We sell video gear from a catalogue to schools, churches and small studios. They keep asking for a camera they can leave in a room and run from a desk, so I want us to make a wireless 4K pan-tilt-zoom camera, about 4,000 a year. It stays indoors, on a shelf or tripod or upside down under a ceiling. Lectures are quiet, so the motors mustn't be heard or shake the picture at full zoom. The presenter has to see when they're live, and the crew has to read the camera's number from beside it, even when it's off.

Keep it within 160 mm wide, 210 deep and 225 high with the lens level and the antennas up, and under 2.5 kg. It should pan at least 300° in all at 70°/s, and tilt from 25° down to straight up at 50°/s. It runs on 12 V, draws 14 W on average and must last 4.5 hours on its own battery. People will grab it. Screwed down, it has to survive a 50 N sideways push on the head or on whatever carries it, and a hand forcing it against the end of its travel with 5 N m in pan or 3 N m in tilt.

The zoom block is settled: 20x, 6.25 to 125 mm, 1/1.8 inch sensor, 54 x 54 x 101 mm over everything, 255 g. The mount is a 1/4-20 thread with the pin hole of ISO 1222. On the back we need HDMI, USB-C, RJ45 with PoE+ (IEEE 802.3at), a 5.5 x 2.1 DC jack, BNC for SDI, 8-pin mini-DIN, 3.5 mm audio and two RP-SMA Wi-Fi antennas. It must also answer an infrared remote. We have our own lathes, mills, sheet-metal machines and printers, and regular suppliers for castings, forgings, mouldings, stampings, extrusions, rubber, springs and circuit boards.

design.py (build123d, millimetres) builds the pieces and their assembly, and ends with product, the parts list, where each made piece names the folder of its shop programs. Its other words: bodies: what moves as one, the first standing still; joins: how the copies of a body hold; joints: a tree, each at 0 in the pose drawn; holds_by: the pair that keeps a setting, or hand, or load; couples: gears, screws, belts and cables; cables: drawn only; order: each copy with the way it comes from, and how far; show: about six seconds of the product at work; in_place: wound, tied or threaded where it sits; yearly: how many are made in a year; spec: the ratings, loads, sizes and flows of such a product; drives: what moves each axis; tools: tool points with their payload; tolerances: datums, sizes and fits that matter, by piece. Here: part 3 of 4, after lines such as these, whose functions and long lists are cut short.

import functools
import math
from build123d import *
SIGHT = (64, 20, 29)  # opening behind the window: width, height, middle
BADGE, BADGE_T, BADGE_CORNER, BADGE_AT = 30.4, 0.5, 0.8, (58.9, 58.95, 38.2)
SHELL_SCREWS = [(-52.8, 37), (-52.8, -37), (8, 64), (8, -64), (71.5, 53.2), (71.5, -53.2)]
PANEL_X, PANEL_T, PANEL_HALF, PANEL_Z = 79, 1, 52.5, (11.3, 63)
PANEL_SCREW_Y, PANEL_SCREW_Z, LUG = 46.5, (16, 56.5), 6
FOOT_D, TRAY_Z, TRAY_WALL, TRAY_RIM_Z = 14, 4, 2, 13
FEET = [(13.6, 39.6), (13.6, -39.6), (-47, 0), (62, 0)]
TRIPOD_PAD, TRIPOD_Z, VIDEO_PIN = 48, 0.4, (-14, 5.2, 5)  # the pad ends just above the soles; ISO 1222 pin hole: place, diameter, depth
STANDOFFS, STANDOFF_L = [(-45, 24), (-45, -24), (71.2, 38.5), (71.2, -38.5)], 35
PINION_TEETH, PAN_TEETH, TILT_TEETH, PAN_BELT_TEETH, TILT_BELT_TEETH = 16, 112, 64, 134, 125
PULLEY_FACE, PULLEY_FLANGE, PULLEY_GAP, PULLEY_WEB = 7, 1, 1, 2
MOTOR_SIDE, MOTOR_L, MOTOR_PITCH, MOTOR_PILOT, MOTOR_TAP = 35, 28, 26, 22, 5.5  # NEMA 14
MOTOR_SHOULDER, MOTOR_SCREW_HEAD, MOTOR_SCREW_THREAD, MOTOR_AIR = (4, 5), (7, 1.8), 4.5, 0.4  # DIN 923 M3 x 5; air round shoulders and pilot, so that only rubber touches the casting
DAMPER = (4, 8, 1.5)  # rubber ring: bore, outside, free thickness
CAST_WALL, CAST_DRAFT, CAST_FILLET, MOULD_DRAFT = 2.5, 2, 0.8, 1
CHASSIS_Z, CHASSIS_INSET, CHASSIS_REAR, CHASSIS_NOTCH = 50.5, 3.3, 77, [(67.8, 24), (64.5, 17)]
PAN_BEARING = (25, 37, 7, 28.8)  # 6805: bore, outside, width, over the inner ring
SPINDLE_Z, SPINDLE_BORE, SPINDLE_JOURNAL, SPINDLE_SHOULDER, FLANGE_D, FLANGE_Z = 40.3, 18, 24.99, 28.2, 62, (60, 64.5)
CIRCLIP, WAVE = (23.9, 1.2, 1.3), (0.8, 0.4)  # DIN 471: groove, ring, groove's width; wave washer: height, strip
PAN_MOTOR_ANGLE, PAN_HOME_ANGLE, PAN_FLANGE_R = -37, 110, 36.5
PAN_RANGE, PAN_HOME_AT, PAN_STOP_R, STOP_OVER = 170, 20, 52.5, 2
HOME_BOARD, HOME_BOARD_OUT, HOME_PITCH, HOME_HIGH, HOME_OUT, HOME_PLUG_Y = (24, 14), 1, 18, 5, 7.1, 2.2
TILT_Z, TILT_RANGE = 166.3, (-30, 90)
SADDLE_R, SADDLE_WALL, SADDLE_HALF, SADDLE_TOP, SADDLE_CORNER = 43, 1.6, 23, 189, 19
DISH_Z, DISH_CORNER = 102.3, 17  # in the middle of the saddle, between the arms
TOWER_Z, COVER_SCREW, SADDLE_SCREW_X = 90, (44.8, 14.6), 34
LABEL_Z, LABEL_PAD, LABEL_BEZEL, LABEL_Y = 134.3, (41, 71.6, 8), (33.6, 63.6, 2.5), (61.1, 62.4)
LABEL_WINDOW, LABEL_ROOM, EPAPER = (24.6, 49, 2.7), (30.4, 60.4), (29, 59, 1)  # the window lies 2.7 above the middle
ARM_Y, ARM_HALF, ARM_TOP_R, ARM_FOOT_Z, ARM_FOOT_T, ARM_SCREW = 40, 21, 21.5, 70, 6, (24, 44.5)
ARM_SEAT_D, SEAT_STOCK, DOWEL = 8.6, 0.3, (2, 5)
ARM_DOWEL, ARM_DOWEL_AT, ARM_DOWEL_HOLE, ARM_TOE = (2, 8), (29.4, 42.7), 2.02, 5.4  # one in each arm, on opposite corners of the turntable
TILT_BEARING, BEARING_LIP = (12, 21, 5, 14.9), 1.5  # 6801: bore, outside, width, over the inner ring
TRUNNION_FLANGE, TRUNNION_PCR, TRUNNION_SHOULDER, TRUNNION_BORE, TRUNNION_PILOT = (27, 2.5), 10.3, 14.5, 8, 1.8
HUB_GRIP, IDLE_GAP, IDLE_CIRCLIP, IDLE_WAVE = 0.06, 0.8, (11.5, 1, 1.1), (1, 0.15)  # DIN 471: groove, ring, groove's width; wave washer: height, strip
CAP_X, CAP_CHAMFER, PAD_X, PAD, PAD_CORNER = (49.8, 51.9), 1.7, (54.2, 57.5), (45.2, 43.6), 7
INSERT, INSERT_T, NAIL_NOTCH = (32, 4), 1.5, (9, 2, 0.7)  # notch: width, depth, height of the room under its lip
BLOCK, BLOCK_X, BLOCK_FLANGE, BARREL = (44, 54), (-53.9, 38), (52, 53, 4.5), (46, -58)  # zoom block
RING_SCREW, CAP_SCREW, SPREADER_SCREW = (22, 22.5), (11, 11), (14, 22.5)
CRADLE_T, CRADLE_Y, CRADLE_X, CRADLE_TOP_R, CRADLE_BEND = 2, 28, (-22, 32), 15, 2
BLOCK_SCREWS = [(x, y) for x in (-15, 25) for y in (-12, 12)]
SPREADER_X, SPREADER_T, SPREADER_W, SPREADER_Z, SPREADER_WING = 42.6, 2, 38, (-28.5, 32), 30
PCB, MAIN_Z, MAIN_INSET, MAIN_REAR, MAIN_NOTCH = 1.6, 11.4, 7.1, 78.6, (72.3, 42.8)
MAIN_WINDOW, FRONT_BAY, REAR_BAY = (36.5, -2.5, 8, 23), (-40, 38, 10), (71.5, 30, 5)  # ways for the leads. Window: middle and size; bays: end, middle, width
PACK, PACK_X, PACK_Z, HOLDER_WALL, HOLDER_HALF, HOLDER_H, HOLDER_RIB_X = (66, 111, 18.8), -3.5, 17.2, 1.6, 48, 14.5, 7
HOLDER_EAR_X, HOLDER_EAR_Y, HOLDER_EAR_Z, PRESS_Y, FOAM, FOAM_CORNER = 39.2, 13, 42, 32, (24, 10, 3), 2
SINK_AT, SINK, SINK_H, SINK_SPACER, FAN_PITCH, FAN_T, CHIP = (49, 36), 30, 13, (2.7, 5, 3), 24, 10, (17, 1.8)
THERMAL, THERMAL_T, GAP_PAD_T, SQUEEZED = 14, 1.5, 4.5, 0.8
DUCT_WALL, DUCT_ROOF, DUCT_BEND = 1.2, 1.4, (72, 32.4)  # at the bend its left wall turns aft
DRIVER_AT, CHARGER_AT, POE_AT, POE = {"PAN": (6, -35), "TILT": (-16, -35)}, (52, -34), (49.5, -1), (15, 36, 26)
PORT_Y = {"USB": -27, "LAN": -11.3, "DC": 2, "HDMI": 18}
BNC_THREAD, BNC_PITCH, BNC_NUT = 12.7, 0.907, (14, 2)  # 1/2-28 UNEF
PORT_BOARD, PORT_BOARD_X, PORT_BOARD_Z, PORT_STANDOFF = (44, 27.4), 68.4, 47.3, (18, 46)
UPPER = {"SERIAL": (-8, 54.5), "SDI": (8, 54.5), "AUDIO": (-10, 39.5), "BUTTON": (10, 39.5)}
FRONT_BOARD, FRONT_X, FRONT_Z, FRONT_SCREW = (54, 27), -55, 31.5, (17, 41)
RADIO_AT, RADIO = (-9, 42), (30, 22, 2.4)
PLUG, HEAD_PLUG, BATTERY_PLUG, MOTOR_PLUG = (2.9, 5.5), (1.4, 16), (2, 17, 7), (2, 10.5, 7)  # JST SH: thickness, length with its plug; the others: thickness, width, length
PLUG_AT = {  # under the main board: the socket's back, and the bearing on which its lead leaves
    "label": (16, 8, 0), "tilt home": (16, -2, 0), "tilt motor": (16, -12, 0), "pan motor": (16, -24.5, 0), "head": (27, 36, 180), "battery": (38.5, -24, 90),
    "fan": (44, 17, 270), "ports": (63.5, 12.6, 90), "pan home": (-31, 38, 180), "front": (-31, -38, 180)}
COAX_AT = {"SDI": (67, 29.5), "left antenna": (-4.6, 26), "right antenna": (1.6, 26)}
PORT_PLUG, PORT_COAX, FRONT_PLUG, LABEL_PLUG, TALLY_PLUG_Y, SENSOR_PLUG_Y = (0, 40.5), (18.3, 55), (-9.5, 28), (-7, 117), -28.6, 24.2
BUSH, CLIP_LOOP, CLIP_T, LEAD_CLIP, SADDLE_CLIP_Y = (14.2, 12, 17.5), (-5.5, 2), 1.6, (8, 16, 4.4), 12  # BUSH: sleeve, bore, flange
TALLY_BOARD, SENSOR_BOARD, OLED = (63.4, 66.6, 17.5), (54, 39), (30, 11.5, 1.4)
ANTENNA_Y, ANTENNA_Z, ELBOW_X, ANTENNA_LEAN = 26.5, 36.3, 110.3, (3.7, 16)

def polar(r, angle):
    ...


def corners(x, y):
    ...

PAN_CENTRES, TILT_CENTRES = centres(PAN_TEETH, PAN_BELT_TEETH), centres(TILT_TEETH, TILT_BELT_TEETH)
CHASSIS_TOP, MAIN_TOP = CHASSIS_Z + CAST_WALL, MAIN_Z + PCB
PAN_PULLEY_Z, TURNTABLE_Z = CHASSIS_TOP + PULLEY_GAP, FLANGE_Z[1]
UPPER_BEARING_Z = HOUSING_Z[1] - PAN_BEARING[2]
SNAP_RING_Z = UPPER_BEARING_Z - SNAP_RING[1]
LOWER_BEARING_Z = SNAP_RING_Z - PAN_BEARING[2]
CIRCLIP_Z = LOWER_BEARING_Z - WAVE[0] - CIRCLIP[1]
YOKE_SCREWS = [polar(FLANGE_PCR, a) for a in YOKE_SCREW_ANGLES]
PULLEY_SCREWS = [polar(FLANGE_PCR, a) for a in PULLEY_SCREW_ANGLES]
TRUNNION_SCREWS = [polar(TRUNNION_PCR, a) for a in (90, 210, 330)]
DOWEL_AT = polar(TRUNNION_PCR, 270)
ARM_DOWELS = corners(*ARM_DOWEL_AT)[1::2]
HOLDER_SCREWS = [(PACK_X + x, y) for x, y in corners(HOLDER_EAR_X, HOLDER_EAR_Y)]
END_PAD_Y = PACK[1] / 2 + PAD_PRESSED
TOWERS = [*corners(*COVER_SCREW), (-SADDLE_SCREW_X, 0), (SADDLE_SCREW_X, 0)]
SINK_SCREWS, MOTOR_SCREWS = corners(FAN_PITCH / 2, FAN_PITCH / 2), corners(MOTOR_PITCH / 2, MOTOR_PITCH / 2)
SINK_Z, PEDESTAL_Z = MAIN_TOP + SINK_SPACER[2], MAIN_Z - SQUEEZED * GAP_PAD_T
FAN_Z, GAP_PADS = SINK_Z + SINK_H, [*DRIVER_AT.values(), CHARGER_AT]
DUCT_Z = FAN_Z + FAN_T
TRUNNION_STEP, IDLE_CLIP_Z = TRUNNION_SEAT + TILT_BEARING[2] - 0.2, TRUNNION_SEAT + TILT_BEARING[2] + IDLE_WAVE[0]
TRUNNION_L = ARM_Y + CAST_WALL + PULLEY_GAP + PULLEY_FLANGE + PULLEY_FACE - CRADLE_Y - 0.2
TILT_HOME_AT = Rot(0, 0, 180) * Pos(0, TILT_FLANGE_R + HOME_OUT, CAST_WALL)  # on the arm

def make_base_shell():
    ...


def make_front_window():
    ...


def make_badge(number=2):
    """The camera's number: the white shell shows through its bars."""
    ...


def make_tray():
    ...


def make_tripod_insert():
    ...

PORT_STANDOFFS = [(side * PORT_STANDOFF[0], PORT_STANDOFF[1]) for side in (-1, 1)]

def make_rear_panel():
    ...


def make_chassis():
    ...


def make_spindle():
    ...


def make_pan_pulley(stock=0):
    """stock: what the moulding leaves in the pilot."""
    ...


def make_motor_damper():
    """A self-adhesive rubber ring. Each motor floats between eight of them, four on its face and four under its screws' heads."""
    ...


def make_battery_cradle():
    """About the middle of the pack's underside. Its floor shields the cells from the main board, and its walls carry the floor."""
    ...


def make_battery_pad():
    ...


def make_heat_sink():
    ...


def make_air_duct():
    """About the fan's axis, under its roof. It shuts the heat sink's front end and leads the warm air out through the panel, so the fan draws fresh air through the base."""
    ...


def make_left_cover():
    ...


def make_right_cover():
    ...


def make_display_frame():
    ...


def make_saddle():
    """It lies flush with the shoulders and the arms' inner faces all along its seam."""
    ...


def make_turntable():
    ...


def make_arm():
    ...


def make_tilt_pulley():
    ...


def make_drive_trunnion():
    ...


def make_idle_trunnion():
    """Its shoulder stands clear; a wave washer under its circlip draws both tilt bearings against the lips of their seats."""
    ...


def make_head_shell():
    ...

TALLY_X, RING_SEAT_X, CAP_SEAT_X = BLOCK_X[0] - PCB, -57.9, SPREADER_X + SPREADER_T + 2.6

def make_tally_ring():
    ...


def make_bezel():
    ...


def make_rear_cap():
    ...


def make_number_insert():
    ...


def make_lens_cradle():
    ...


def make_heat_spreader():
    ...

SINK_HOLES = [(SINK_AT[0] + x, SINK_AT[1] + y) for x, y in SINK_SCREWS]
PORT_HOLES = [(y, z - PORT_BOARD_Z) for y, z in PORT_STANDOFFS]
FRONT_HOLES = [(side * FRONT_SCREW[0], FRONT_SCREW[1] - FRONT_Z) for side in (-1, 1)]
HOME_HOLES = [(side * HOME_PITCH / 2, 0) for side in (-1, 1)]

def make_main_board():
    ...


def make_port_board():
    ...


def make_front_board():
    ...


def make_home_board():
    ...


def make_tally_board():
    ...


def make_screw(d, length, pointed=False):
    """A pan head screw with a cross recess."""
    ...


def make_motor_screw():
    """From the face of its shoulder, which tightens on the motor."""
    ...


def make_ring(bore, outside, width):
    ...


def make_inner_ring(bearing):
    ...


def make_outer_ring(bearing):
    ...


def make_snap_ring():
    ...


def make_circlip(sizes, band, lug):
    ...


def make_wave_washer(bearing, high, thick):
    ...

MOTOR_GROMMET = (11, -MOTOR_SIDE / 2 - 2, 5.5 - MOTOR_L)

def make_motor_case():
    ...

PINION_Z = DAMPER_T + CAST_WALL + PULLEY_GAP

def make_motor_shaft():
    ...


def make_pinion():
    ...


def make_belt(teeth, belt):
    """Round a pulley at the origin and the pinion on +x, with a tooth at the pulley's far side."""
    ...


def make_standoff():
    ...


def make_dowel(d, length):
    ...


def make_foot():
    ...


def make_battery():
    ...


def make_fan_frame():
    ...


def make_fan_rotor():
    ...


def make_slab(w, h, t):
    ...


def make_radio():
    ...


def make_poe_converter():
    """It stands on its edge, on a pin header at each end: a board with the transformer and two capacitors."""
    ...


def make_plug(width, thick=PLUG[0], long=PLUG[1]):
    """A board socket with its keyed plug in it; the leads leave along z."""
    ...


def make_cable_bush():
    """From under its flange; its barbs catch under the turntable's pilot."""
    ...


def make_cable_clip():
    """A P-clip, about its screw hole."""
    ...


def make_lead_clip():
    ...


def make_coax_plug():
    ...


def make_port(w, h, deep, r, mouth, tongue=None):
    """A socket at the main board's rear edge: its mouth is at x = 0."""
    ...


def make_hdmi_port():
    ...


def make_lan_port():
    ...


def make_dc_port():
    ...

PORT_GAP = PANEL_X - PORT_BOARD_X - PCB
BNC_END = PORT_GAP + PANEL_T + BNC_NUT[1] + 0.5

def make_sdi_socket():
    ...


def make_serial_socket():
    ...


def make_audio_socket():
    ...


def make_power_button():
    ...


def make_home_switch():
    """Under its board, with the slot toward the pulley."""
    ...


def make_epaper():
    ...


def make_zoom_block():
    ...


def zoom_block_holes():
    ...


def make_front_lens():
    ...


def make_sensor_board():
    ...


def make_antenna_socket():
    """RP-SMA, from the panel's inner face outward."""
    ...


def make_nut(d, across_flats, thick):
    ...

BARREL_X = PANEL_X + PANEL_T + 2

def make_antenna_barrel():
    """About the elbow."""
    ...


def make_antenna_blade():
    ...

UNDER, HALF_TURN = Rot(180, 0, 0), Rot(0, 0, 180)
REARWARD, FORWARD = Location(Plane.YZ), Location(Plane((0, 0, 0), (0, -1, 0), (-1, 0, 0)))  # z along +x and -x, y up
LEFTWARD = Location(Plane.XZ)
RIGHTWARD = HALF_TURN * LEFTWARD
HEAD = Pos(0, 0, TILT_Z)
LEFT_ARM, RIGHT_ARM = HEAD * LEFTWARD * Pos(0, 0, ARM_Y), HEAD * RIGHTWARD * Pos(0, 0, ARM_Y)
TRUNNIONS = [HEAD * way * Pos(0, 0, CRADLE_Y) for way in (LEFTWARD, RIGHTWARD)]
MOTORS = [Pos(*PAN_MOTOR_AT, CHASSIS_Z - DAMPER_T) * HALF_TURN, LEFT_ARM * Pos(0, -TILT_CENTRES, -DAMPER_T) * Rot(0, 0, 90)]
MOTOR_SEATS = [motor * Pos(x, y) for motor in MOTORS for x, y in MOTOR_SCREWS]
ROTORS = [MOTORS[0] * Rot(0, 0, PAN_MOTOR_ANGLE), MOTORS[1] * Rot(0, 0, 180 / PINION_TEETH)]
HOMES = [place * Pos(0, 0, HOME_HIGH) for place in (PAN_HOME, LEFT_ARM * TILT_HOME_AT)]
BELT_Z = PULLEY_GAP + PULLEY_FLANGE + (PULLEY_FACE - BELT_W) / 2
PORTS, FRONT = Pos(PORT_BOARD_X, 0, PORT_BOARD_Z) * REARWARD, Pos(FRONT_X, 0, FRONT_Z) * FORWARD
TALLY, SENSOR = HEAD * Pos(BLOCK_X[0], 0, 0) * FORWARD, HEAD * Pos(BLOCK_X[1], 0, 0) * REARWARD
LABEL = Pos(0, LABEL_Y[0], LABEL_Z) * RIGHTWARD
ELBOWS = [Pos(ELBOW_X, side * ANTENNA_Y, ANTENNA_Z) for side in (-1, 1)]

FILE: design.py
BATTERY_PADS = [*[Pos(PACK_X, side * PRESS_Y, PACK_Z + PACK[2]) for side in (-1, 1)], Pos(0, END_PAD_Y + 0.1, PACK_Z + PACK[2] / 2) * LEFTWARD]
CABLE_CLIP = RIGHT_ARM * TILT_HOME_AT * Pos(HOME_PITCH / 2, 0, HOME_HIGH)
LEAD_CLIPS = [Pos(PACK_X + PACK[0] / 2 - LEAD_CLIP[0], -1.2, PACK_Z + PACK[2]), Pos(0, SADDLE_CLIP_Y, DISH_Z - SADDLE_WALL) * Rot(0, 0, 90) * UNDER]
lying = lambda thick=PLUG[0]: Pos(0, 0, thick / 2) * Location(Plane((0, 0, 0), (0, 0, 1), (0, 1, 0)))  # a side-entry plug whose leads leave along +y
under_main = lambda name, thick=PLUG[0]: Pos(*PLUG_AT[name][:2], MAIN_Z - thick) * Rot(0, 0, PLUG_AT[name][2] - 90) * lying(thick)
on_ports = lambda y, z: PORTS * Pos(y, z - PORT_BOARD_Z, PCB)
SMALL_PLUGS = [*map(under_main, ("tilt home", "pan home")), *[home * Pos(0, HOME_PLUG_Y, -PLUG[0]) * lying() for home in HOMES],
               SENSOR * Pos(-SENSOR_PLUG_Y, 0, 0) * UNDER, TALLY * Pos(-TALLY_PLUG_Y, 0, 0) * UNDER]
WIDE_PLUGS = [*map(under_main, ("label", "ports", "front")), on_ports(*PORT_PLUG) * HALF_TURN * lying(), FRONT * Pos(-FRONT_PLUG[0], FRONT_PLUG[1] - FRONT_Z, 0) * UNDER * Rot(0, 0, 90),
              LABEL * Pos(-LABEL_PLUG[0], LABEL_PLUG[1] - LABEL_Z, -2 * EPAPER[2]) * UNDER * Rot(0, 0, 90)]
MOTOR_PLUGS, FAN_PLUG = [under_main(name, MOTOR_PLUG[0]) for name in ("pan motor", "tilt motor")], under_main("fan")
HEAD_PLUGS, PACK_PLUG = [under_main("head", HEAD_PLUG[0]), SENSOR * Pos(SENSOR_PLUG_Y, 0, 0) * UNDER], under_main("battery", BATTERY_PLUG[0])
COAX_PLUGS = [*[Pos(*at, MAIN_Z) * UNDER for at in COAX_AT.values()], on_ports(*PORT_COAX)]

THERMAL_PADS = [Pos(*SINK_AT, MAIN_TOP + CHIP[1]), SENSOR * Pos(0, 0, SPREADER_X - BLOCK_X[1] - SQUEEZED * THERMAL_T), Pos(*RADIO_AT, MAIN_Z - RADIO[2]) * UNDER]

if __name__ == "__main__":
    m2x5, m2x8, m3x6, m3x8, m3x10 = make_screw(2, 5), make_screw(2, 8), make_screw(3, 6), make_screw(3, 8), make_screw(3, 10)
    every = lambda piece, places: [place * piece for place in places]
    assembly = Compound(children=[
        make_base_shell(),  # Base shell-1
        make_front_window(),  # Front window-1
        *every(make_badge(), [Pos(BADGE_AT[0], side * BADGE_AT[1], BADGE_AT[2]) * way for side, way in ((-1, LEFTWARD), (1, RIGHTWARD))]),  # Badge
        make_tray(),  # Tray-1
        Pos(0, 0, TRIPOD_Z) * make_tripod_insert(),  # Tripod insert-1
        *every(make_foot(), [Pos(x, y, TRAY_Z) for x, y in FEET]),  # Foot
        *every(m3x10, [Pos(x, y, MAIN_Z - 3) * UNDER for x, y in STANDOFFS]),  # Tray screw
        *every(make_standoff(), [Pos(x, y, MAIN_TOP) for x, y in STANDOFFS]),  # Standoff
        make_chassis(),  # Chassis-1
        *every(make_screw(2.2, 9.5, True), [Pos(x, y, CHASSIS_Z) * UNDER for x, y in SHELL_SCREWS]),  # Shell screw
        *every(make_outer_ring(PAN_BEARING), [Pos(0, 0, z) for z in (UPPER_BEARING_Z, LOWER_BEARING_Z)]),  # Pan bearing outer
        *every(make_inner_ring(PAN_BEARING), [Pos(0, 0, z) for z in (UPPER_BEARING_Z, LOWER_BEARING_Z)]),  # Pan bearing inner
        Pos(0, 0, SNAP_RING_Z) * make_snap_ring(),  # Snap ring-1
        make_spindle(),  # Spindle-1
        Pos(0, 0, LOWER_BEARING_Z - WAVE[0]) * make_wave_washer(PAN_BEARING, *WAVE),  # Wave washer-1
        Pos(0, 0, CIRCLIP_Z) * make_circlip(CIRCLIP, 2.4, 4),  # Circlip-1
        Pos(0, 0, PAN_PULLEY_Z) * make_pan_pulley(),  # Pan pulley-1
        *every(m3x6, [Pos(x, y, FLANGE_Z[0] - PULLEY_WEB) * UNDER for x, y in PULLEY_SCREWS]),  # Pan pulley screw
        *every(make_motor_case(), MOTORS),  # Motor
        *every(make_motor_shaft(), ROTORS),  # Motor shaft
        *every(make_pinion(), [rotor * Pos(0, 0, PINION_Z) for rotor in ROTORS]),  # Pinion
        *every(make_motor_damper(), [seat * Pos(0, 0, z) for z in (0, MOTOR_SHOULDER[1] - DAMPER[2]) for seat in MOTOR_SEATS]),  # Motor damper
        *every(make_motor_screw(), MOTOR_SEATS),  # Motor screw
        Pos(0, 0, CHASSIS_TOP + BELT_Z) * Rot(0, 0, PAN_MOTOR_ANGLE) * make_belt(PAN_TEETH, PAN_BELT_TEETH),  # Pan belt-1
        *every(make_home_board(), HOMES),  # Home board
        *every(make_home_switch(), HOMES),  # Home switch
        *every(m2x5, [home * Pos(x, y, PCB) for home in HOMES for x, y in HOME_HOLES]),  # Home screw
        Pos(PACK_X, 0, PACK_Z) * make_battery_cradle(),  # Battery cradle-1
        Pos(PACK_X, 0, PACK_Z) * make_battery(),  # Battery-1
        *every(make_battery_pad(), BATTERY_PADS),  # Battery pad
        *every(make_lead_clip(), LEAD_CLIPS),  # Lead clip
        *every(m3x8, [Pos(x, y, HOLDER_EAR_Z - 2) * UNDER for x, y in HOLDER_SCREWS]),  # Battery screw
        Pos(0, 0, MAIN_Z) * make_main_board(),  # Main board-1
        Pos(*SINK_AT, MAIN_TOP) * make_slab(CHIP[0], *CHIP),  # Processor-1
        *every(make_slab(THERMAL, THERMAL, THERMAL_T), THERMAL_PADS),  # Thermal pad
        *every(make_slab(THERMAL, THERMAL, GAP_PAD_T), [Pos(x, y, MAIN_Z) * UNDER for x, y in GAP_PADS]),  # Gap pad
        *every(make_ring(*SINK_SPACER), [Pos(x, y, MAIN_TOP) for x, y in SINK_HOLES]),  # Sink spacer
        Pos(*SINK_AT, SINK_Z) * make_heat_sink(),  # Heat sink-1
        *every(make_screw(2.5, 10), [Pos(x, y, MAIN_Z) * UNDER for x, y in SINK_HOLES]),  # Sink screw
        Pos(*SINK_AT, FAN_Z) * make_fan_frame(),  # Fan-1
        Pos(*SINK_AT, FAN_Z) * make_fan_rotor(),  # Fan rotor-1
        Pos(*SINK_AT, DUCT_Z) * make_air_duct(),  # Air duct-1
        *every(make_screw(2.5, 16), [Pos(x, y, DUCT_Z + DUCT_ROOF) for x, y in SINK_HOLES]),  # Fan screw
        Pos(*POE_AT, MAIN_TOP) * make_poe_converter(),  # PoE converter-1
        Pos(*RADIO_AT, MAIN_Z) * UNDER * make_radio(),  # Radio module-1
        Pos(PANEL_X + 0.9, PORT_Y["HDMI"], MAIN_TOP) * make_hdmi_port(),  # HDMI socket-1
        Pos(PANEL_X + 0.9, PORT_Y["USB"], MAIN_TOP) * make_port(9, 3.3, 7.4, 1.5, (8.4, 2.6, 1.2), (6.7, 0.7)),  # USB socket-1
        Pos(PANEL_X + 0.9, PORT_Y["LAN"], MAIN_TOP) * make_lan_port(),  # LAN socket-1
        Pos(PANEL_X - 0.1, PORT_Y["DC"], MAIN_TOP) * make_dc_port(),  # DC socket-1
        *every(make_plug(6), SMALL_PLUGS),  # Small plug
        *every(make_plug(10), WIDE_PLUGS),  # Wide plug
        FAN_PLUG * make_plug(5),  # Fan plug-1
        *every(make_plug(MOTOR_PLUG[1], MOTOR_PLUG[0], MOTOR_PLUG[2]), MOTOR_PLUGS),  # Motor plug
        *every(make_plug(HEAD_PLUG[1], HEAD_PLUG[0]), HEAD_PLUGS),  # Head plug
        PACK_PLUG * make_plug(BATTERY_PLUG[1], BATTERY_PLUG[0], BATTERY_PLUG[2]),  # Battery plug-1
        *every(make_coax_plug(), COAX_PLUGS),  # Coax plug
        FRONT * make_front_board(),  # Front board-1
        FRONT * Pos(0, SIGHT[2] - FRONT_Z, PCB) * make_slab(*OLED),  # Status display-1
        *every(m3x6, [FRONT * Pos(x, y, PCB) for x, y in FRONT_HOLES]),  # Front board screw
        Pos(PANEL_X, 0, 0) * REARWARD * make_rear_panel(),  # Rear panel-1
        *every(m3x6, [Pos(PANEL_X + PANEL_T, side * PANEL_SCREW_Y, z) * REARWARD for z in PANEL_SCREW_Z for side in (-1, 1)]),  # Panel screw
        *every(make_nut(3, 5.5, PORT_GAP), [on_ports(*at) * Rot(0, 0, 30) for at in PORT_STANDOFFS]),  # Panel standoff
        *every(make_screw(3, 5), [Pos(PANEL_X + PANEL_T, *at) * REARWARD for at in PORT_STANDOFFS]),  # Standoff screw
        PORTS * make_port_board(),  # Port board-1
        *every(m3x6, [PORTS * Pos(x, y, 0) * UNDER for x, y in PORT_HOLES]),  # Port board screw
        on_ports(*UPPER["SDI"]) * make_sdi_socket(),  # SDI socket-1
        Pos(PANEL_X + PANEL_T, *UPPER["SDI"]) * REARWARD * make_nut(BNC_THREAD, *BNC_NUT),  # SDI nut-1
        on_ports(*UPPER["SERIAL"]) * make_serial_socket(),  # Serial socket-1
        on_ports(*UPPER["AUDIO"]) * make_audio_socket(),  # Audio socket-1
        on_ports(*UPPER["BUTTON"]) * make_power_button(),  # Power button-1
        *every(make_antenna_socket(), [Pos(PANEL_X - ELBOW_X, 0, 0) * elbow * REARWARD for elbow in ELBOWS]),  # Antenna socket
        *every(make_nut(6.35, 8, 2), [Pos(PANEL_X + PANEL_T - ELBOW_X, 0, 0) * elbow * REARWARD for elbow in ELBOWS]),  # Antenna nut
        *every(make_antenna_barrel(), ELBOWS),  # Antenna barrel
        *every(make_antenna_blade(), [elbow * Rot(0, lean, 0) for elbow, lean in zip(ELBOWS, ANTENNA_LEAN)]),  # Antenna blade
        make_turntable(),  # Turntable-1
        Pos(0, 0, TURNTABLE_Z + CAST_WALL) * make_cable_bush(),  # Cable bush-1
        CABLE_CLIP * make_cable_clip(),  # Cable clip-1
        CABLE_CLIP * Pos(0, 0, CLIP_T) * m2x5,  # Clip screw-1
        *every(m3x10, [Pos(x, y, FLANGE_Z[0]) * UNDER for x, y in YOKE_SCREWS]),  # Yoke screw
        *every(make_arm(), [LEFT_ARM, RIGHT_ARM]),  # Arm
        *every(m3x8, [Pos(x, y, ARM_FOOT_Z - CAST_WALL) * UNDER for x, y in corners(*ARM_SCREW)]),  # Arm screw
        *every(make_dowel(*ARM_DOWEL), [Pos(x, y, ARM_FOOT_Z - ARM_DOWEL[1] / 2) for x, y in ARM_DOWELS]),  # Arm dowel
        *every(make_outer_ring(TILT_BEARING), [arm * Pos(0, 0, BEARING_LIP) for arm in (LEFT_ARM, RIGHT_ARM)]),  # Tilt bearing outer
        *every(make_inner_ring(TILT_BEARING), [arm * Pos(0, 0, BEARING_LIP) for arm in (LEFT_ARM, RIGHT_ARM)]),  # Tilt bearing inner
        LEFT_ARM * Pos(0, 0, CAST_WALL + BELT_Z) * Rot(0, 0, -90) * make_belt(TILT_TEETH, TILT_BELT_TEETH),  # Tilt belt-1
        make_saddle(),  # Saddle-1
        HALF_TURN * make_left_cover(),  # Left cover-1
        make_right_cover(),  # Right cover-1
        *every(make_screw(2.9, 9.5, True), [Pos(x, y, TOWER_Z - CAST_WALL) * UNDER for x, y in TOWERS]),  # Cover screw
        make_display_frame(),  # Display frame-1
        LABEL * make_epaper(),  # E-paper-1
        LEFT_ARM * Pos(0, 0, CAST_WALL + PULLEY_GAP) * make_tilt_pulley(),  # Tilt pulley-1
        TRUNNIONS[0] * Pos(0, 0, TRUNNION_L + 0.2) * make_ring(4.3, 12, 1),  # Pulley washer-1
        TRUNNIONS[0] * Pos(0, 0, TRUNNION_L + 1.2) * make_screw(4, 8),  # Tilt pulley screw-1
        TRUNNIONS[0] * make_drive_trunnion(),  # Drive trunnion-1
        TRUNNIONS[1] * make_idle_trunnion(),  # Idle trunnion-1
        TRUNNIONS[1] * Pos(0, 0, IDLE_CLIP_Z - IDLE_WAVE[0]) * make_wave_washer(TILT_BEARING, *IDLE_WAVE),  # Tilt wave washer-1
        TRUNNIONS[1] * Pos(0, 0, IDLE_CLIP_Z) * HALF_TURN * make_circlip(IDLE_CIRCLIP, 1.5, 3),  # Tilt circlip-1
        *every(m2x5, [trunnion * Pos(x, y, TRUNNION_FLANGE[1]) for trunnion in TRUNNIONS for x, y in TRUNNION_SCREWS]),  # Trunnion screw
        TRUNNIONS[0] * Pos(*DOWEL_AT, -TRUNNION_PILOT) * make_dowel(*DOWEL),  # Trunnion dowel-1
        HEAD * make_lens_cradle(),  # Lens cradle-1
        HEAD * make_zoom_block(),  # Zoom block-1
        HEAD * make_front_lens(),  # Front lens-1
        SENSOR * make_sensor_board(),  # Sensor board-1
        *every(m3x8, [HEAD * Pos(x, y, -BLOCK[1] / 2 - CRADLE_T) * UNDER for x, y in BLOCK_SCREWS]),  # Block screw
        HEAD * make_heat_spreader(),  # Heat spreader-1
        *every(make_screw(2, 6), [HEAD * Pos(SPREADER_X + SPREADER_T, y, z) * REARWARD for y, z in corners(*SPREADER_SCREW)]),  # Spreader screw
        *every(make_head_shell(), [HEAD, HEAD * UNDER]),  # Head shell
        TALLY * make_tally_board(),  # Tally board-1
        HEAD * make_tally_ring(),  # Tally ring-1
        *every(m2x8, [HEAD * Pos(RING_SEAT_X, y, z) * FORWARD for y, z in corners(*RING_SCREW)]),  # Ring screw
        HEAD * make_bezel(),  # Bezel-1
        HEAD * make_rear_cap(),  # Rear cap-1
        *every(m2x5, [HEAD * Pos(CAP_SEAT_X, y, z) * REARWARD for y, z in corners(*CAP_SCREW)]),  # Cap screw
        HEAD * Pos(PAD_X[1] - INSERT_T, 0, 0) * REARWARD * make_number_insert(),  # Number insert-1
    ])


def named(piece, *numbers):
    return [f"{piece}-{n}" for n in numbers or [1]]


def made(folder, material, finish, **more):
    return {"folder": folder, "material": material, "finish": finish, **more}


def unit(name, material, finish, grams, **more):
    return {"bought": name, "material": material, "finish": finish, "grams": grams, **more}


def thread(male, d, pitch, start, end):
    return {"male": male, "d": d, "pitch": pitch, "from": list(start), "to": list(end)}


def tapped(holes):
    return [thread(False, d, {2: 0.4, 2.5: 0.45, 3: 0.5, 4: 0.7}[d], at, Vector(at) + Vector(along) * depth) for at, along, d, depth in holes]


def put(copies, way, travel):
    return {"put": copies, "from": list(way), "travel": travel}


def lead(d, finish, *through):
    return {"d": d, "finish": finish, "through": [[body, list(at), list(way)] for body, at, way in through]}


def mouth(body, plug, inward=False, high=PLUG[1], way=None):
    """Where a lead leaves or enters a plug."""
    out = plug.z_axis.direction
    return body, plug.position + out * high, way or (-out if inward else out)


FOUR, SIX, EIGHT = range(1, 5), range(1, 7), range(1, 9)
UP, DOWN, AFT, FORE, RIGHT, LEFT = (0, 0, 1), (0, 0, -1), (1, 0, 0), (-1, 0, 0), (0, 1, 0), (0, -1, 0)
WHITE, BLACK = "#e9eaf2 plastic", "black plastic"
PHASES = (-0.8, "red rubber"), (0.8, "green rubber")  # a motor's lead is two twisted pairs side by side, one a phase
MOTOR = "NEMA stepper motor 14, 35 x 28, D shaft 5 x 13.5, 0.12 N m, 1 A"
ZOOM = "20x zoom camera block, 6.25 to 125 mm, 1/1.8 inch 4K sensor, with zoom, focus and iris drives, 5 to 12 V 3 W"
ANTENNA = "Wi-Fi antenna 2.4 and 5 GHz, RP-SMA, with torque hinge"
FAN = "axial fan with brushless DC motor, 30 x 30 x 10, 5 V 0.8 W, 7 m3/h"
SMA = "RP-SMA bulkhead socket with nut and U.FL lead"
SCREWS = {  # those of motors, pulleys, yoke, arms, trunnions and zoom block have a locking patch, and are drawn plain
    "ISO7045 M2x5": ["Home screw", "Trunnion screw", "Cap screw", "Clip screw"], "ISO7045 M2x6": ["Spreader screw"], "ISO7045 M2x8": ["Ring screw"],
    "ISO7045 M2.5x10": ["Sink screw"], "ISO7045 M2.5x16": ["Fan screw"], "ISO7045 M4x8": ["Tilt pulley screw"],
    "ISO7045 M3x5": ["Standoff screw"], "ISO7045 M3x6": ["Pan pulley screw", "Front board screw", "Panel screw", "Port board screw"],
    "ISO7045 M3x8": ["Battery screw", "Arm screw", "Block screw"], "ISO7045 M3x10": ["Tray screw", "Yoke screw"],
    "TAPPING 2.2x9.5": ["Shell screw"], "TAPPING 2.9x9.5": ["Cover screw"],
}
ON_MAIN = ["Processor-1", "PoE converter-1", "HDMI socket-1", "USB socket-1", "LAN socket-1", "DC socket-1"]
UNDER_MAIN = ["Radio module-1", "Head plug-1", "Battery plug-1", *named("Coax plug", 1, 2, 3), "Fan plug-1", *named("Motor plug", 1, 2), *named("Small plug", 1, 2), *named("Wide plug", 1, 2, 3)]
ON_PORTS = ["SDI socket-1", "Serial socket-1", "Audio socket-1", "Power button-1", "Wide plug-4", "Coax plug-4"]
LEAD_Z, CLIP_Z = PACK_Z + PACK[2] + 2.1, DISH_Z - SADDLE_WALL - 2.1  # the yoke's leads lie in a clip on the battery, and in one under the saddle
UNDER_Z, WAY_X, MOTOR_Z, TAIL_X = MAIN_Z - 2, MAIN_WINDOW[0] + 2, TILT_Z - TILT_CENTRES, PANEL_X - 5


def up_the_spindle(lane):
    """From under the main board up through its window, over the battery and up the hollow spindle to the saddle's clip."""
    return [("base", (WAY_X - 7.5, lane, UNDER_Z), AFT), ("base", (WAY_X, lane, UNDER_Z + 7.5), UP), ("base", (WAY_X, lane, LEAD_Z - 7.5), UP), ("base", (WAY_X - 7.5, lane, LEAD_Z), FORE),
            ("base", (6, lane, LEAD_Z), FORE), ("base", (-2, 0.7 * lane, LEAD_Z + 8), UP), ("yoke", (0.8 * lane, 0, CLIP_Z - 8), UP),
            *[("yoke", (0.8 * lane, SADDLE_CLIP_Y + side * LEAD_CLIP[0] / 2, CLIP_Z), RIGHT) for side in (-1, 1)]]


def motor_mouth(body, motor):
    return body, (motor * Pos(*MOTOR_GROMMET)).position, motor.y_axis.direction


def up_the_front(side):
    return [("base", (FRONT_BAY[0] - 3.5, side * FRONT_BAY[1], MAIN_TOP + 3), UP)]


def up_the_rear(x, y):
    """Up through the main board's rear bay."""
    return [("base", (x - 4, REAR_BAY[1] + y, UNDER_Z - 1), AFT), ("base", (x, REAR_BAY[1] + y, MAIN_TOP), UP), ("base", (x, REAR_BAY[1] + y, MAIN_TOP + 8), UP)]


def from_the_radio(plug, y):
    """Along the tray's floor to the rear bay."""
    return [mouth("base", plug, high=2.4, way=(1, -0.5, -0.2)), ("base", (18, REAR_BAY[1] - 7 + y, UNDER_Z - 2.3), AFT), ("base", (WAY_X, REAR_BAY[1] + y, UNDER_Z - 2.3), AFT),
            ("base", (62, REAR_BAY[1] + y, UNDER_Z - 2.3), AFT)]


around_pan_home = lambda r, z: (*polar(r, PAN_HOME_ANGLE), z)

product = {
    "name": "Wireless 4K pan-tilt-zoom camera",
    "yearly": 4000,
    "pieces": {
        "Base shell": made("base_shell", "PC-ABS V0", WHITE),  # the fire enclosure of battery and boards
        "Front window": made("front_window", "PC V0", "#08080c plastic"),  # smoked, passes infrared; V0 at its 1.2 mm
        "Badge": made("badge", "aluminium 5052-H32", "black paint"),  # self-adhesive
        "Tray": made("tray", "aluminium A380", "black paint"),
        "Tripod insert": made("tripod_insert", "brass C360", "brass"),
        "Chassis": made("chassis", "aluminium A380", "aluminium"),
        "Spindle": made("spindle", "aluminium 6061-T6", "aluminium"),
        "Pan pulley": made("pan_pulley", "acetal (POM)", BLACK),  # filled with carbon black, so that its vane stops the home switch's infrared
        "Motor damper": made("motor_damper", "rubber NR", "black rubber"),
        "Battery cradle": made("battery_cradle", "PC-ABS V0", BLACK),
        "Battery pad": made("battery_pad", "foam", "dark grey foam"),
        "Air duct": made("air_duct", "PC-ABS V0", BLACK),
        "Heat sink": made("heat_sink", "aluminium 6063-T6", "aluminium"),
        "Rear panel": made("rear_panel", "steel DC01", "black paint"),
        "Main board": made("main_board", "FR4", "green"),
        "Port board": made("port_board", "FR4", "green"),
        "Front board": made("front_board", "FR4", "green"),
        "Home board": made("home_board", "FR4", "green"),
        "Tally board": made("tally_board", "FR4", "white"),
        "Turntable": made("turntable", "aluminium A380", "aluminium"),
        "Arm": made("arm", "aluminium A380", "aluminium"),
        "Saddle": made("saddle", "PC-ABS", WHITE),
        "Left cover": made("left_cover", "PC-ABS", WHITE),
        "Right cover": made("right_cover", "PC-ABS", WHITE),
        "Display frame": made("display_frame", "PC-ABS", WHITE),
        "Tilt pulley": made("tilt_pulley", "PA6-GF30", BLACK),
        "Drive trunnion": made("drive_trunnion", "free-cutting steel 11SMnPb30", "blackened steel"),
        "Idle trunnion": made("idle_trunnion", "free-cutting steel 11SMnPb30", "blackened steel"),
        "Lens cradle": made("lens_cradle", "steel DC01", "zinc steel"),
        "Heat spreader": made("heat_spreader", "aluminium 5052-H32", "aluminium"),
        "Head shell": made("head_shell", "PC-ABS", WHITE),
        "Tally ring": made("tally_ring", "PC", "#3cff8c plastic"),
        "Bezel": made("bezel", "PC", BLACK),
        "Rear cap": made("rear_cap", "PC-ABS", WHITE),
        "Number insert": made("number_insert", "silicone", "#e9eaf2 rubber"),
        **{name: {"bought": size} for size, names in SCREWS.items() for name in names},
        "Foot": {"bought": "FOOT 14x4"},
        "Trunnion dowel": {"bought": "ISO2338 2x5"},
        "Arm dowel": {"bought": "ISO2338 2x8"},
        "Pan bearing outer": {"bought": "BEARING 6805"},
        "Pan bearing inner": {"bought": "BEARING 6805"},
        "Tilt bearing outer": {"bought": "BEARING 6801"},
        "Tilt bearing inner": {"bought": "BEARING 6801"},
        "Standoff": unit("male-female hexagon standoff M3 x 35 + 6, 5.5 across flats, brass", "brass", "brass", 7.5,
                         threads=[thread(False, 3, 0.5, (0, 0, 0), (0, 0, 8)), thread(True, 3, 0.5, (0, 0, STANDOFF_L), (0, 0, STANDOFF_L + 6))]),
        "Panel standoff": unit("female-female hexagon standoff M3 x 9, 5.5 across flats, through thread, brass", "brass", "brass", 1.5, threads=[thread(False, 3, 0.5, (0, 0, 0), (0, 0, PORT_GAP))]),
        "Sink spacer": unit("aluminium round spacer M2.5 x 3, plain, outside 5", "aluminium", "aluminium", 0.11),
        "Motor screw": unit("slotted pan head shoulder screw DIN 923 M3 x 5, shoulder 4, with locking patch", "steel", "zinc steel", 1.2, threads=[thread(True, 3, 0.5, (0, 0, 0), (0, 0, -MOTOR_SCREW_THREAD))]),
        "Snap ring": unit("snap ring for bores SB 37 x 1.5", "spring steel", "blackened steel", 2.8, flexible=True),
        "Circlip": unit("shaft circlip DIN 471 25 x 1.2, groove 23.9 x 1.3", "spring steel", "blackened steel", 1.9, flexible=True),
        "Wave washer": unit("wave spring washer 25.3 x 29.6 x 0.4, 1.6 free, 40 N at 0.8", "spring steel", "blackened steel", 0.6, flexible=True),
        "Tilt circlip": unit("shaft circlip DIN 471 12 x 1, groove 11.5 x 1.1", "spring steel", "blackened steel", 0.5, flexible=True),
        "Tilt wave washer": unit("wave spring washer 12.3 x 15.7 x 0.15, 1.5 free, 9 N at 1", "spring steel", "blackened steel", 0.1, flexible=True),
        "Pulley washer": unit("large washer ISO 7093 4.3 x 12 x 1", "steel", "zinc steel", 0.8),
        "Motor": unit(MOTOR, "die-cast aluminium and laminated steel", "dark grey paint", 124, threads=tapped([((x, y, 0), DOWN, 3, MOTOR_TAP) for x, y in MOTOR_SCREWS])),
        "Motor shaft": unit(MOTOR, "stainless steel 303", "ground steel", 6),
        "Pinion": unit("timing pulley GT2, 16 teeth, 6 mm belt, press-on D bore 5", "aluminium 6061", "aluminium", 1.4),
        "Pan belt": unit("timing belt GT2, 6 wide, endless, 268 long, 134 teeth", "rubber", "black rubber", 2.2),
        "Tilt belt": unit("timing belt GT2, 6 wide, endless, 250 long, 125 teeth", "rubber", "black rubber", 2),
        "Home switch": unit("slotted optical switch, side slot 2.2, 3.3 V 10 mA", "plastic", BLACK, 0.3),
        "Battery": unit("lithium-ion battery pack 2S3P 18650, 7.2 V 9450 mAh, with protection circuit and thermistor", "lithium-ion cells in PVC sleeve", "#2456a8 plastic", 295),
        "Processor": unit("4K video processor chip with memory in its package, BGA 17 x 17, 5 W", "epoxy", BLACK, 1.5),
        "Thermal pad": unit("thermal pad 14 x 14 x 1.5, 5 W/mK", "silicone", "#8fb4d0 rubber", 0.8),
        "Gap pad": unit("soft thermal pad 14 x 14 x 4.5, 3 W/mK", "silicone", "#8fb4d0 rubber", 2.4),
        "PoE converter": unit("isolated PoE+ module, IEEE 802.3at, 1500 V, 12 V 24 W, upright, 36 x 15 x 26", "FR4 and ferrite", "dark grey plastic", 18),
        "Fan": unit(FAN, "pbt, glass-filled", BLACK, 5.2),
        "Fan rotor": unit(FAN, "pbt, glass-filled", "dark grey plastic", 3.6),
        "Radio module": unit("Wi-Fi 6 radio module 2x2, 30 x 22, solder-down, 3.3 V 1.5 W", "FR4 and tinplate", "steel", 3),
        "HDMI socket": unit("HDMI type A board socket, centre 4.2 high", "steel", "steel", 2),
        "USB socket": unit("USB-C board socket, 5 A", "steel", "steel", 0.7),
        "LAN socket": unit("RJ45 board socket with PoE+ magnetics", "steel", "steel", 6),
        "DC socket": unit("DC board socket 5.5 x 2.1, 12 V 5 A", "pbt", BLACK, 1.6),
        "SDI socket": unit("BNC bulkhead board socket, 75 ohm, upright, thread 1/2-28", "brass", "chrome", 14, threads=[thread(True, BNC_THREAD, BNC_PITCH, (0, 0, PORT_GAP), (0, 0, BNC_END))]),
        "SDI nut": unit("nut 1/2-28 for a BNC socket", "brass", "chrome", 0.7, threads=[thread(False, BNC_THREAD, BNC_PITCH, (0, 0, 0), (0, 0, BNC_NUT[1]))]),
        "Serial socket": unit("mini-DIN 8 board socket, upright", "pbt", BLACK, 4),
        "Audio socket": unit("3.5 mm jack board socket, upright, 15.5 high", "pbt", BLACK, 1),
        "Power button": unit("latching push switch 7 x 7, stroke 2.5, 30 V 0.1 A, with round cap", "plastic", "dark grey plastic", 0.8),
        "Small plug": unit("JST SH 4-pin board socket with its keyed plug, 1 A", "nylon", "#efe6cf plastic", 0.15),

        "Wide plug": unit("JST SH 8-pin board socket with its keyed plug, 1 A", "nylon", "#efe6cf plastic", 0.25),
        "Fan plug": unit("JST SH 3-pin board socket with its keyed plug, 1 A", "nylon", "#efe6cf plastic", 0.12),
        "Motor plug": unit("Pico-Lock 4-pin board socket, pitch 1.5, with its keyed plug, 3 A a pin", "nylon", BLACK, 0.3),
        "Head plug": unit("30-pin micro-coax board socket, pitch 0.4, with its keyed plug", "nylon", "steel", 0.4),
        "Battery plug": unit("Pico-Lock 6-pin board socket, pitch 2, with its keyed plug, 5 A a pin", "nylon", BLACK, 0.5),
        "Cable bush": unit("snap bush for a 14.3 hole, bore 12", "nylon", BLACK, 0.5, flexible=True),
        "Cable clip": unit("P-clip for a 2.4 cable", "nylon", BLACK, 0.1),
        "Lead clip": unit("self-adhesive flat cable clip 16 x 8", "nylon", BLACK, 0.3),
        "Coax plug": unit("micro-coax board socket of U.FL size with its plug; the SDI lead and its plugs are 75 ohm", "brass", "gold", 0.05),
        "Status display": unit("OLED display 0.91 inch, 3.3 V", "glass", "#101820 plastic", 1.5),
        "E-paper": unit("e-paper display 2.13 inch with driver board, 3.3 V", "glass", "#dfe2ec plastic", 7),
        "Zoom block": unit(ZOOM, "glass and reinforced plastic", BLACK, 235, threads=tapped(zoom_block_holes())),
        "Front lens": unit(ZOOM, "glass", "#141c30 plastic", 11),
        "Sensor board": unit(ZOOM, "FR4", "#145a32 plastic", 9),
        "Antenna socket": unit(SMA, "brass", "gold", 3, threads=[thread(True, 6.35, 0.706, (0, 0, 0), (0, 0, 9))]),
        "Antenna nut": unit("nut 1/4-36 for an RP-SMA socket", "brass", "gold", 0.4, threads=[thread(False, 6.35, 0.706, (0, 0, 0), (0, 0, 2))]),
        "Antenna barrel": unit(ANTENNA, "ABS and brass", WHITE, 6, threads=[thread(False, 6.35, 0.706, (BARREL_X - ELBOW_X, 0, 0), (BARREL_X - ELBOW_X + 7, 0, 0))]),
        "Antenna blade": unit(ANTENNA, "ABS", WHITE, 13),
    },
    "bodies": {
        "base": ["Base shell-1"],
        "yoke": ["Turntable-1", "Cable bush-1", "Cable clip-1", "Clip screw-1", "Spindle-1", "Wave washer-1", "Circlip-1", "Pan pulley-1", "Saddle-1", "Left cover-1", "Right cover-1", "Display frame-1", "E-paper-1", "Wide plug-6",
                 "Motor-2", "Tilt belt-1", "Home board-2", "Home switch-2", "Small plug-4", *named("Home screw", 3, 4), *named("Motor screw", 5, 6, 7, 8),
                 *named("Motor damper", 5, 6, 7, 8, 13, 14, 15, 16), *named("Arm dowel", 1, 2), "Lead clip-2",
                 *named("Pan bearing inner", 1, 2), *named("Tilt bearing outer", 1, 2), *named("Arm", 1, 2), *named("Cover screw", *SIX),
                 *[copy for piece in ("Pan pulley screw", "Yoke screw", "Arm screw") for copy in named(piece, *FOUR)]],
        "head": ["Lens cradle-1", "Zoom block-1", "Front lens-1", "Sensor board-1", "Thermal pad-2", "Heat spreader-1", "Tally board-1", "Tally ring-1", "Bezel-1", "Rear cap-1",
                 "Number insert-1", "Drive trunnion-1", "Trunnion dowel-1", "Idle trunnion-1", "Tilt wave washer-1", "Tilt circlip-1", "Tilt pulley-1", "Pulley washer-1", "Tilt pulley screw-1", "Head plug-2", *named("Small plug", 5, 6),
                 *named("Head shell", 1, 2), *named("Tilt bearing inner", 1, 2), *named("Trunnion screw", *SIX),
                 *[copy for piece in ("Block screw", "Spreader screw", "Ring screw", "Cap screw") for copy in named(piece, *FOUR)]],
        "pan rotor": ["Motor shaft-1", "Pinion-1"],
        "tilt rotor": ["Motor shaft-2", "Pinion-2"],
        "fan rotor": ["Fan rotor-1"],
        "left antenna": ["Antenna blade-1"],
        "right antenna": ["Antenna blade-2"],
    },
    "joins": [
        *[[copy, "Base shell-1", "glue"] for copy in ("Front window-1", "Badge-1", "Badge-2")],
        *[[foot, "Tray-1", "glue"] for foot in named("Foot", *FOUR)],
        *[[pad, "Battery-1", "glue"] for pad in (*named("Battery pad", 1, 2), "Lead clip-1")],
        ["Bezel-1", "Tally ring-1", "glue"], ["Display frame-1", "Right cover-1", "glue"], ["E-paper-1", "Display frame-1", "glue"], ["Status display-1", "Front board-1", "solder"],
        ["Battery pad-3", "Battery cradle-1", "glue"], ["Lead clip-2", "Saddle-1", "glue"], ["Thermal pad-1", "Processor-1", "glue"], ["Thermal pad-2", "Sensor board-1", "glue"],
        ["Thermal pad-3", "Radio module-1", "glue"], *[[pad, "Main board-1", "glue"] for pad in named("Gap pad", 1, 2, 3)],
        *[pair for k in EIGHT for pair in ([f"Motor damper-{k}", f"Motor-{(k + 3) // 4}", "glue"], [f"Motor damper-{k + 8}", f"Motor screw-{k}", "glue"])],
        ["Trunnion dowel-1", "Drive trunnion-1", "press"], ["Trunnion dowel-1", "Lens cradle-1", "press"],
        ["Tripod insert-1", "Tray-1", "press"], ["Number insert-1", "Rear cap-1", "press"], ["Tilt pulley-1", "Drive trunnion-1", "press"], ["Cable bush-1", "Turntable-1", "snap"],
        *[pair for k in (1, 2) for pair in (
            [f"Pinion-{k}", f"Motor shaft-{k}", "press"], [f"Pan bearing outer-{k}", "Chassis-1", "press"], [f"Tilt bearing outer-{k}", f"Arm-{k}", "press"],
            [f"Arm dowel-{k}", "Turntable-1", "press"], [f"Home switch-{k}", f"Home board-{k}", "solder"], [f"Small plug-{k + 2}", f"Home board-{k}", "solder"])],
        *[[copy, "Main board-1", "solder"] for copy in ON_MAIN + UNDER_MAIN],
        *[[copy, "Port board-1", "solder"] for copy in ON_PORTS],
        ["Wide plug-5", "Front board-1", "solder"], ["Wide plug-6", "E-paper-1", "solder"], ["Small plug-6", "Tally board-1", "solder"],
        ["Small plug-5", "Sensor board-1", "solder"], ["Head plug-2", "Sensor board-1", "solder"],
    ],
    "joints": [  # pan and tilt have the controller's ranges, with a hard stop 2 degrees past each end; zoom, focus and iris move inside the bought block
        {"name": "pan", "type": "hinge", "on": "base", "moves": "yoke", "at": [0, 0, SNAP_RING_Z], "axis": UP, "range": [-PAN_RANGE, PAN_RANGE]},
        {"name": "tilt", "type": "hinge", "on": "yoke", "moves": "head", "at": [0, 0, TILT_Z], "axis": RIGHT, "range": TILT_RANGE},
        {"name": "pan motor", "type": "hinge", "on": "base", "moves": "pan rotor", "at": MOTORS[0].position, "axis": UP},
        {"name": "tilt motor", "type": "hinge", "on": "yoke", "moves": "tilt rotor", "at": MOTORS[1].position, "axis": RIGHT},
        {"name": "fan", "type": "hinge", "on": "base", "moves": "fan rotor", "at": [*SINK_AT, FAN_Z + FAN_T / 2], "axis": UP},
        *[{"name": f"{side} antenna", "type": "hinge", "on": "base", "moves": f"{side} antenna", "at": elbow.position, "axis": RIGHT, "range": [-lean, 90 - lean],
           "holds_by": [f"Antenna blade-{k}", f"Antenna barrel-{k}"]} for k, side, elbow, lean in zip((1, 2), ("left", "right"), ELBOWS, ANTENNA_LEAN)],
    ],
    "couples": [
        {"follows": "pan motor", "drive": "pan", "between": ["Pinion-1", "Pan pulley-1"], "belt": "Pan belt-1"},  # 112 to 16 teeth, 7:1; left to the pulleys' sizes
        {"follows": "tilt motor", "drive": "tilt", "between": ["Pinion-2", "Tilt pulley-1"], "belt": "Tilt belt-1", "ratio": TILT_TEETH / PINION_TEETH},
    ],
    "drives": [  # rated: under half of the motor's holding torque through the belt's ratio; peak: at the 0.5 A that the sense resistors allow
        {"joint": "pan", "by": ["Motor-1", "Motor shaft-1"], "rated": 0.35, "peak": 0.42, "speed": 80, "brake": False},
        {"joint": "tilt", "by": ["Motor-2", "Motor shaft-2"], "rated": 0.2, "peak": 0.24, "speed": 60, "brake": False},
        {"joint": "fan", "by": ["Fan-1", "Fan rotor-1"], "rated": 0.0004, "peak": 0.0008, "speed": 51000, "brake": False},
    ],
    "tolerances": {"together": [["Lens cradle", "Drive trunnion"]]},  # the dowel's hole is reamed through both, once the trunnion is screwed on
    "tools": [{"on": "Front lens-1", "at": [BARREL[1], 0, TILT_Z], "payload_kg": 0}],
    # Rails: 12 V comes from the DC socket (5 A, fused), the PoE+ converter (24 W) or USB-C, each through a diode. Behind a shunt it feeds the system rail and, through a blocking diode,
    #   the 8.4 V charger of the 7.2 V 9450 mAh battery; the charger takes only what the camera leaves of 1.9 A (23 W), and 1.5 A at most.
    #   The system rail, 5.6 to 12 V 5 A, takes the higher of 12 V and the fused battery through a transistor that the power button turns on;
    #   three step-down converters make 5 V 2 A, 3.3 V 2 A and 1.2 V 5 A from it.
    # Pan and tilt motors: system rail, a stepper driver each on the main board, by the motor leads, whose 3 A plugs fit no other socket. The processor sets their current
    #   over a serial line: 0.5 A a phase running and 0.25 A at rest. The drivers' sense resistors allow no more than 0.5 A (0.7 peak).
    # Home switches: 3.3 V, to two inputs of the motion controller, by the home leads. E-paper, status display, infrared receivers: 3.3 V, by the label and front leads.
    # Zoom block: system rail and video by the head lead; it passes 5 V and two colour lines on to the tally board. Fan: 5 V and a speed line, by the only three-pin lead.
    # Power button, serial and audio: by the ports lead; SDI and both antennas by coax. There is no stop button and no brake: the power button or the drivers' enable line cuts the motors.
    # Every lead is plugged in under the main board, before the tray goes on. The yoke's four leads twist over the 83 mm between their two clips, 2 degrees a mm; the head lead
    #   takes the tilt over the 86 mm from its P-clip to its plug. It is a loose bundle of 0.24 mm coax wires, which fold along the plug while that is threaded endwise through the 8 mm bore.
    "cables": [
        lead(2.4, "black rubber", mouth("base", HEAD_PLUGS[0]), ("base", (10, 27, UNDER_Z), LEFT), ("base", (17, 18, UNDER_Z), (1, -0.3, 0)), ("base", (25, 12, UNDER_Z), (0.5, -1, 0)), *up_the_spindle(5),
             ("yoke", (2, ARM_Y + 1, MOTOR_Z + 7), RIGHT), ("yoke", (2, ARM_Y + 10, MOTOR_Z + 16), UP),
             ("yoke", (CABLE_CLIP * Pos(CLIP_LOOP[0], 0, CLIP_LOOP[1])).position, UP), ("yoke", (0, ARM_Y + 15, TILT_Z - 8), UP), ("yoke", (0, ARM_Y + 7, TILT_Z), LEFT),
             ("head", (0, SENSOR_PLUG_Y + 7.5, TILT_Z), LEFT), ("head", (7.5, SENSOR_PLUG_Y, TILT_Z), AFT), mouth("head", HEAD_PLUGS[1], True)),
        lead(1.8, "grey rubber", mouth("base", WIDE_PLUGS[0]), *up_the_spindle(2), ("yoke", (-4, ARM_Y + 1, MOTOR_Z + 6), RIGHT),
             ("yoke", (LABEL_PLUG[0], ARM_Y + 7.5, MOTOR_Z + 13), UP), ("yoke", (LABEL_PLUG[0], ARM_Y + 7.5, LABEL_PLUG[1] - 6), UP), mouth("yoke", WIDE_PLUGS[5], True)),
        *[lead(1.5, finish, mouth("base", Pos(0, side) * MOTOR_PLUGS[1], high=MOTOR_PLUG[2]), *up_the_spindle(side - 4), ("yoke", (6, 25 - side, CLIP_Z - 4), AFT),
               ("yoke", (22, 12, MOTOR_Z + 11 + side), (0.3, -1, 0)), ("yoke", (26.5, -9.5, MOTOR_Z + 11 + side), LEFT), motor_mouth("yoke", Pos(0, 0, side) * MOTORS[1]))
          for side, finish in PHASES],
        lead(1.4, "blue rubber", mouth("base", SMALL_PLUGS[0]), *up_the_spindle(-1), ("yoke", (-10, 24, CLIP_Z - 4), FORE), ("yoke", (-23, 8, MOTOR_Z + 6), LEFT), ("yoke", (-25, -16, MOTOR_Z + 3), LEFT),
             ("yoke", (-25, -ARM_Y - 1, MOTOR_Z + 7), (0, -1, 0.3)), ("yoke", (-19, -ARM_Y - 11.5, MOTOR_Z + 16), (0.7, -0.3, 0.6)), ("yoke", (-7, -ARM_Y - 13, MOTOR_Z + 28), (0.6, 0.1, 0.8)),
             mouth("yoke", SMALL_PLUGS[3], True)),
        lead(1.6, "grey rubber", mouth("head", SMALL_PLUGS[4]), ("head", (CRADLE_X[0], -SENSOR_PLUG_Y, TILT_Z), FORE), mouth("head", SMALL_PLUGS[5], True)),
        *[lead(1.5, finish, mouth("base", Pos(0, -side) * MOTOR_PLUGS[0], high=MOTOR_PLUG[2]), ("base", (28 + side, -17.5, UNDER_Z), (0.3, 1, 0)),
               ("base", (WAY_X - 2 + side, -11, MAIN_TOP + 1), (0.3, 0, 1)), ("base", (WAY_X + side, -11, MAIN_TOP + 7), UP), motor_mouth("base", Pos(side, 0) * MOTORS[0]))
          for side, finish in PHASES],
        lead(1.4, "blue rubber", mouth("base", SMALL_PLUGS[1]), *up_the_front(1), ("base", (FRONT_BAY[0] - 3, FRONT_BAY[1], LEAD_Z - 4), UP), ("base", (-31, 46, LEAD_Z + 4), (0.8, 0.6, 0.2)),
             ("base", around_pan_home(57, CHASSIS_Z + 1), UP), mouth("base", SMALL_PLUGS[2], True)),
        lead(1.4, "red rubber", mouth("base", FAN_PLUG), ("base", (WAY_X + 2, 7.5, UNDER_Z), FORE), ("base", (WAY_X - 3, 7.3, MAIN_TOP + 2), UP),
             ("base", (WAY_X - 1, 12, FAN_Z - 3), (0.2, 0.5, 1)), ("base", (WAY_X + 1, SINK_AT[1] - SINK / 2, FAN_Z + 1), RIGHT)),
        *[lead(d, f"{colour} rubber", mouth("base", Pos(4 * k, 0) * PACK_PLUG, high=BATTERY_PLUG[2]), ("base", (WAY_X - 3.8, 2 * k - 7, MAIN_TOP + 1), UP),
               ("base", (WAY_X - 3.8, 2 * k - 6, PACK_Z + 11), UP), ("base", (PACK_X + PACK[0] / 2, 2 * k - 5, PACK_Z + HOLDER_H + 2), FORE))
          for k, d, colour in ((-1, 1.8, "red"), (0, 1.1, "yellow"), (1, 1.8, "black"))],  # plus, thermistor, minus
        lead(1.8, "grey rubber", mouth("base", WIDE_PLUGS[2]), *up_the_front(-1), ("base", (FRONT_BAY[0] - 1, -31, FRONT_PLUG[1] - 2), (0.2, 1, 0.3)),
             ("base", (FRONT_BAY[0] - 0.3, STANDOFFS[1][1], FRONT_PLUG[1]), RIGHT), ("base", (FRONT_BAY[0] - 2.5, FRONT_PLUG[0] - 7, FRONT_PLUG[1]), RIGHT), mouth("base", WIDE_PLUGS[4], True)),
        lead(1.8, "grey rubber", mouth("base", WIDE_PLUGS[1]), *up_the_rear(73.4, -1.2), ("base", (72, 16, 27), (0, -1, 0.1)), ("base", (71.5, 6, 28.5), LEFT), mouth("base", WIDE_PLUGS[3], True)),
        lead(1.1, "black rubber", mouth("base", COAX_PLUGS[0], high=2.4, way=AFT), *up_the_rear(75, 0.6), ("base", (74.5, 21, 29), (0, -0.5, 1)), ("base", (75.5, 22.5, 46), UP),
             mouth("base", COAX_PLUGS[3], True, 2.4)),
        lead(1.1, "black rubber", *from_the_radio(COAX_PLUGS[1], -0.7), *up_the_rear(76.4, -1.2), ("base", (76, 16, 25), (0, -1, 0.1)), ("base", (76, -4, 29), LEFT),
             ("base", (70, -ANTENNA_Y + 6, ANTENNA_Z - 5), (0, -1, 0.8)), ("base", (TAIL_X, -ANTENNA_Y, ANTENNA_Z), AFT)),
        lead(1.1, "black rubber", *from_the_radio(COAX_PLUGS[2], 0.7), *up_the_rear(76.6, 0.6), ("base", (70.3, ANTENNA_Y, ANTENNA_Z - 4), UP), ("base", (TAIL_X, ANTENNA_Y, ANTENNA_Z), AFT)),
    ],
    "order": [  # the belts are endless, not wound: each is hooked round its pinion and slid over the open side of its pulley
        {"group": "pan spindle", "steps": [{"put": ["Spindle-1"]}, put(["Pan pulley-1"], DOWN, 30), put(named("Pan pulley screw", *FOUR), DOWN, 25)]},
        *[{"group": f"motor {k}", "steps": [{"put": [f"Motor-{k}", f"Motor shaft-{k}"]}, put([f"Pinion-{k}"], way, 15), put(named("Motor damper", *range(4 * k - 3, 4 * k + 1)), way, 10)]}
          for k, way in ((1, UP), (2, LEFT))],
        *[{"group": f"motor screw {k}", "steps": [{"put": [f"Motor screw-{k}"]}, put([f"Motor damper-{k + 8}"], DOWN if k in FOUR else RIGHT, 15)]} for k in EIGHT],
        *[{"group": f"home {k}", "steps": [{"put": [f"Home board-{k}"]}, put([f"Home switch-{k}", f"Small plug-{k + 2}"], way, 10)]} for k, way in ((1, DOWN), (2, RIGHT))],
        {"group": "front board", "steps": [{"put": ["Front board-1"]}, put(["Status display-1"], FORE, 10), put(["Wide plug-5"], AFT, 10)]},
        {"group": "shell", "steps": [{"put": ["Base shell-1"]}, put(["Front window-1"], FORE, 40)]},
        {"group": "lens", "steps": [{"put": ["Zoom block-1", "Front lens-1", "Sensor board-1"]}, put(["Head plug-2"], RIGHT, 10), put(["Small plug-5"], LEFT, 10), put(["Thermal pad-2"], AFT, 10),
                                    put(["Heat spreader-1"], AFT, 40), put(named("Spreader screw", *FOUR), AFT, 10)]},
        {"group": "tally", "steps": [{"put": ["Tally board-1"]}, put(["Small plug-6"], AFT, 10)]},
        {"group": "left arm", "steps": [{"put": ["Arm-1"]}, put(["Tilt bearing outer-1", "Tilt bearing inner-1"], LEFT, 12)]},
        {"group": "right arm", "steps": [{"put": ["Arm-2"]}, put(["Tilt bearing outer-2", "Tilt bearing inner-2"], RIGHT, 12), put(["Cable clip-1"], RIGHT, 10), put(["Clip screw-1"], RIGHT, 10)]},
        {"group": "turntable", "steps": [{"put": ["Turntable-1"]}, put(named("Arm dowel", 1, 2), UP, 30), put(["Cable bush-1"], UP, 35)]},
        {"group": "saddle", "steps": [{"put": ["Saddle-1"]}, put(["Lead clip-2"], DOWN, 10)]},
        {"group": "label", "steps": [{"put": ["E-paper-1"]}, put(["Wide plug-6"], LEFT, 10), put(["Display frame-1"], RIGHT, 15), put(["Right cover-1"], LEFT, 70)]},
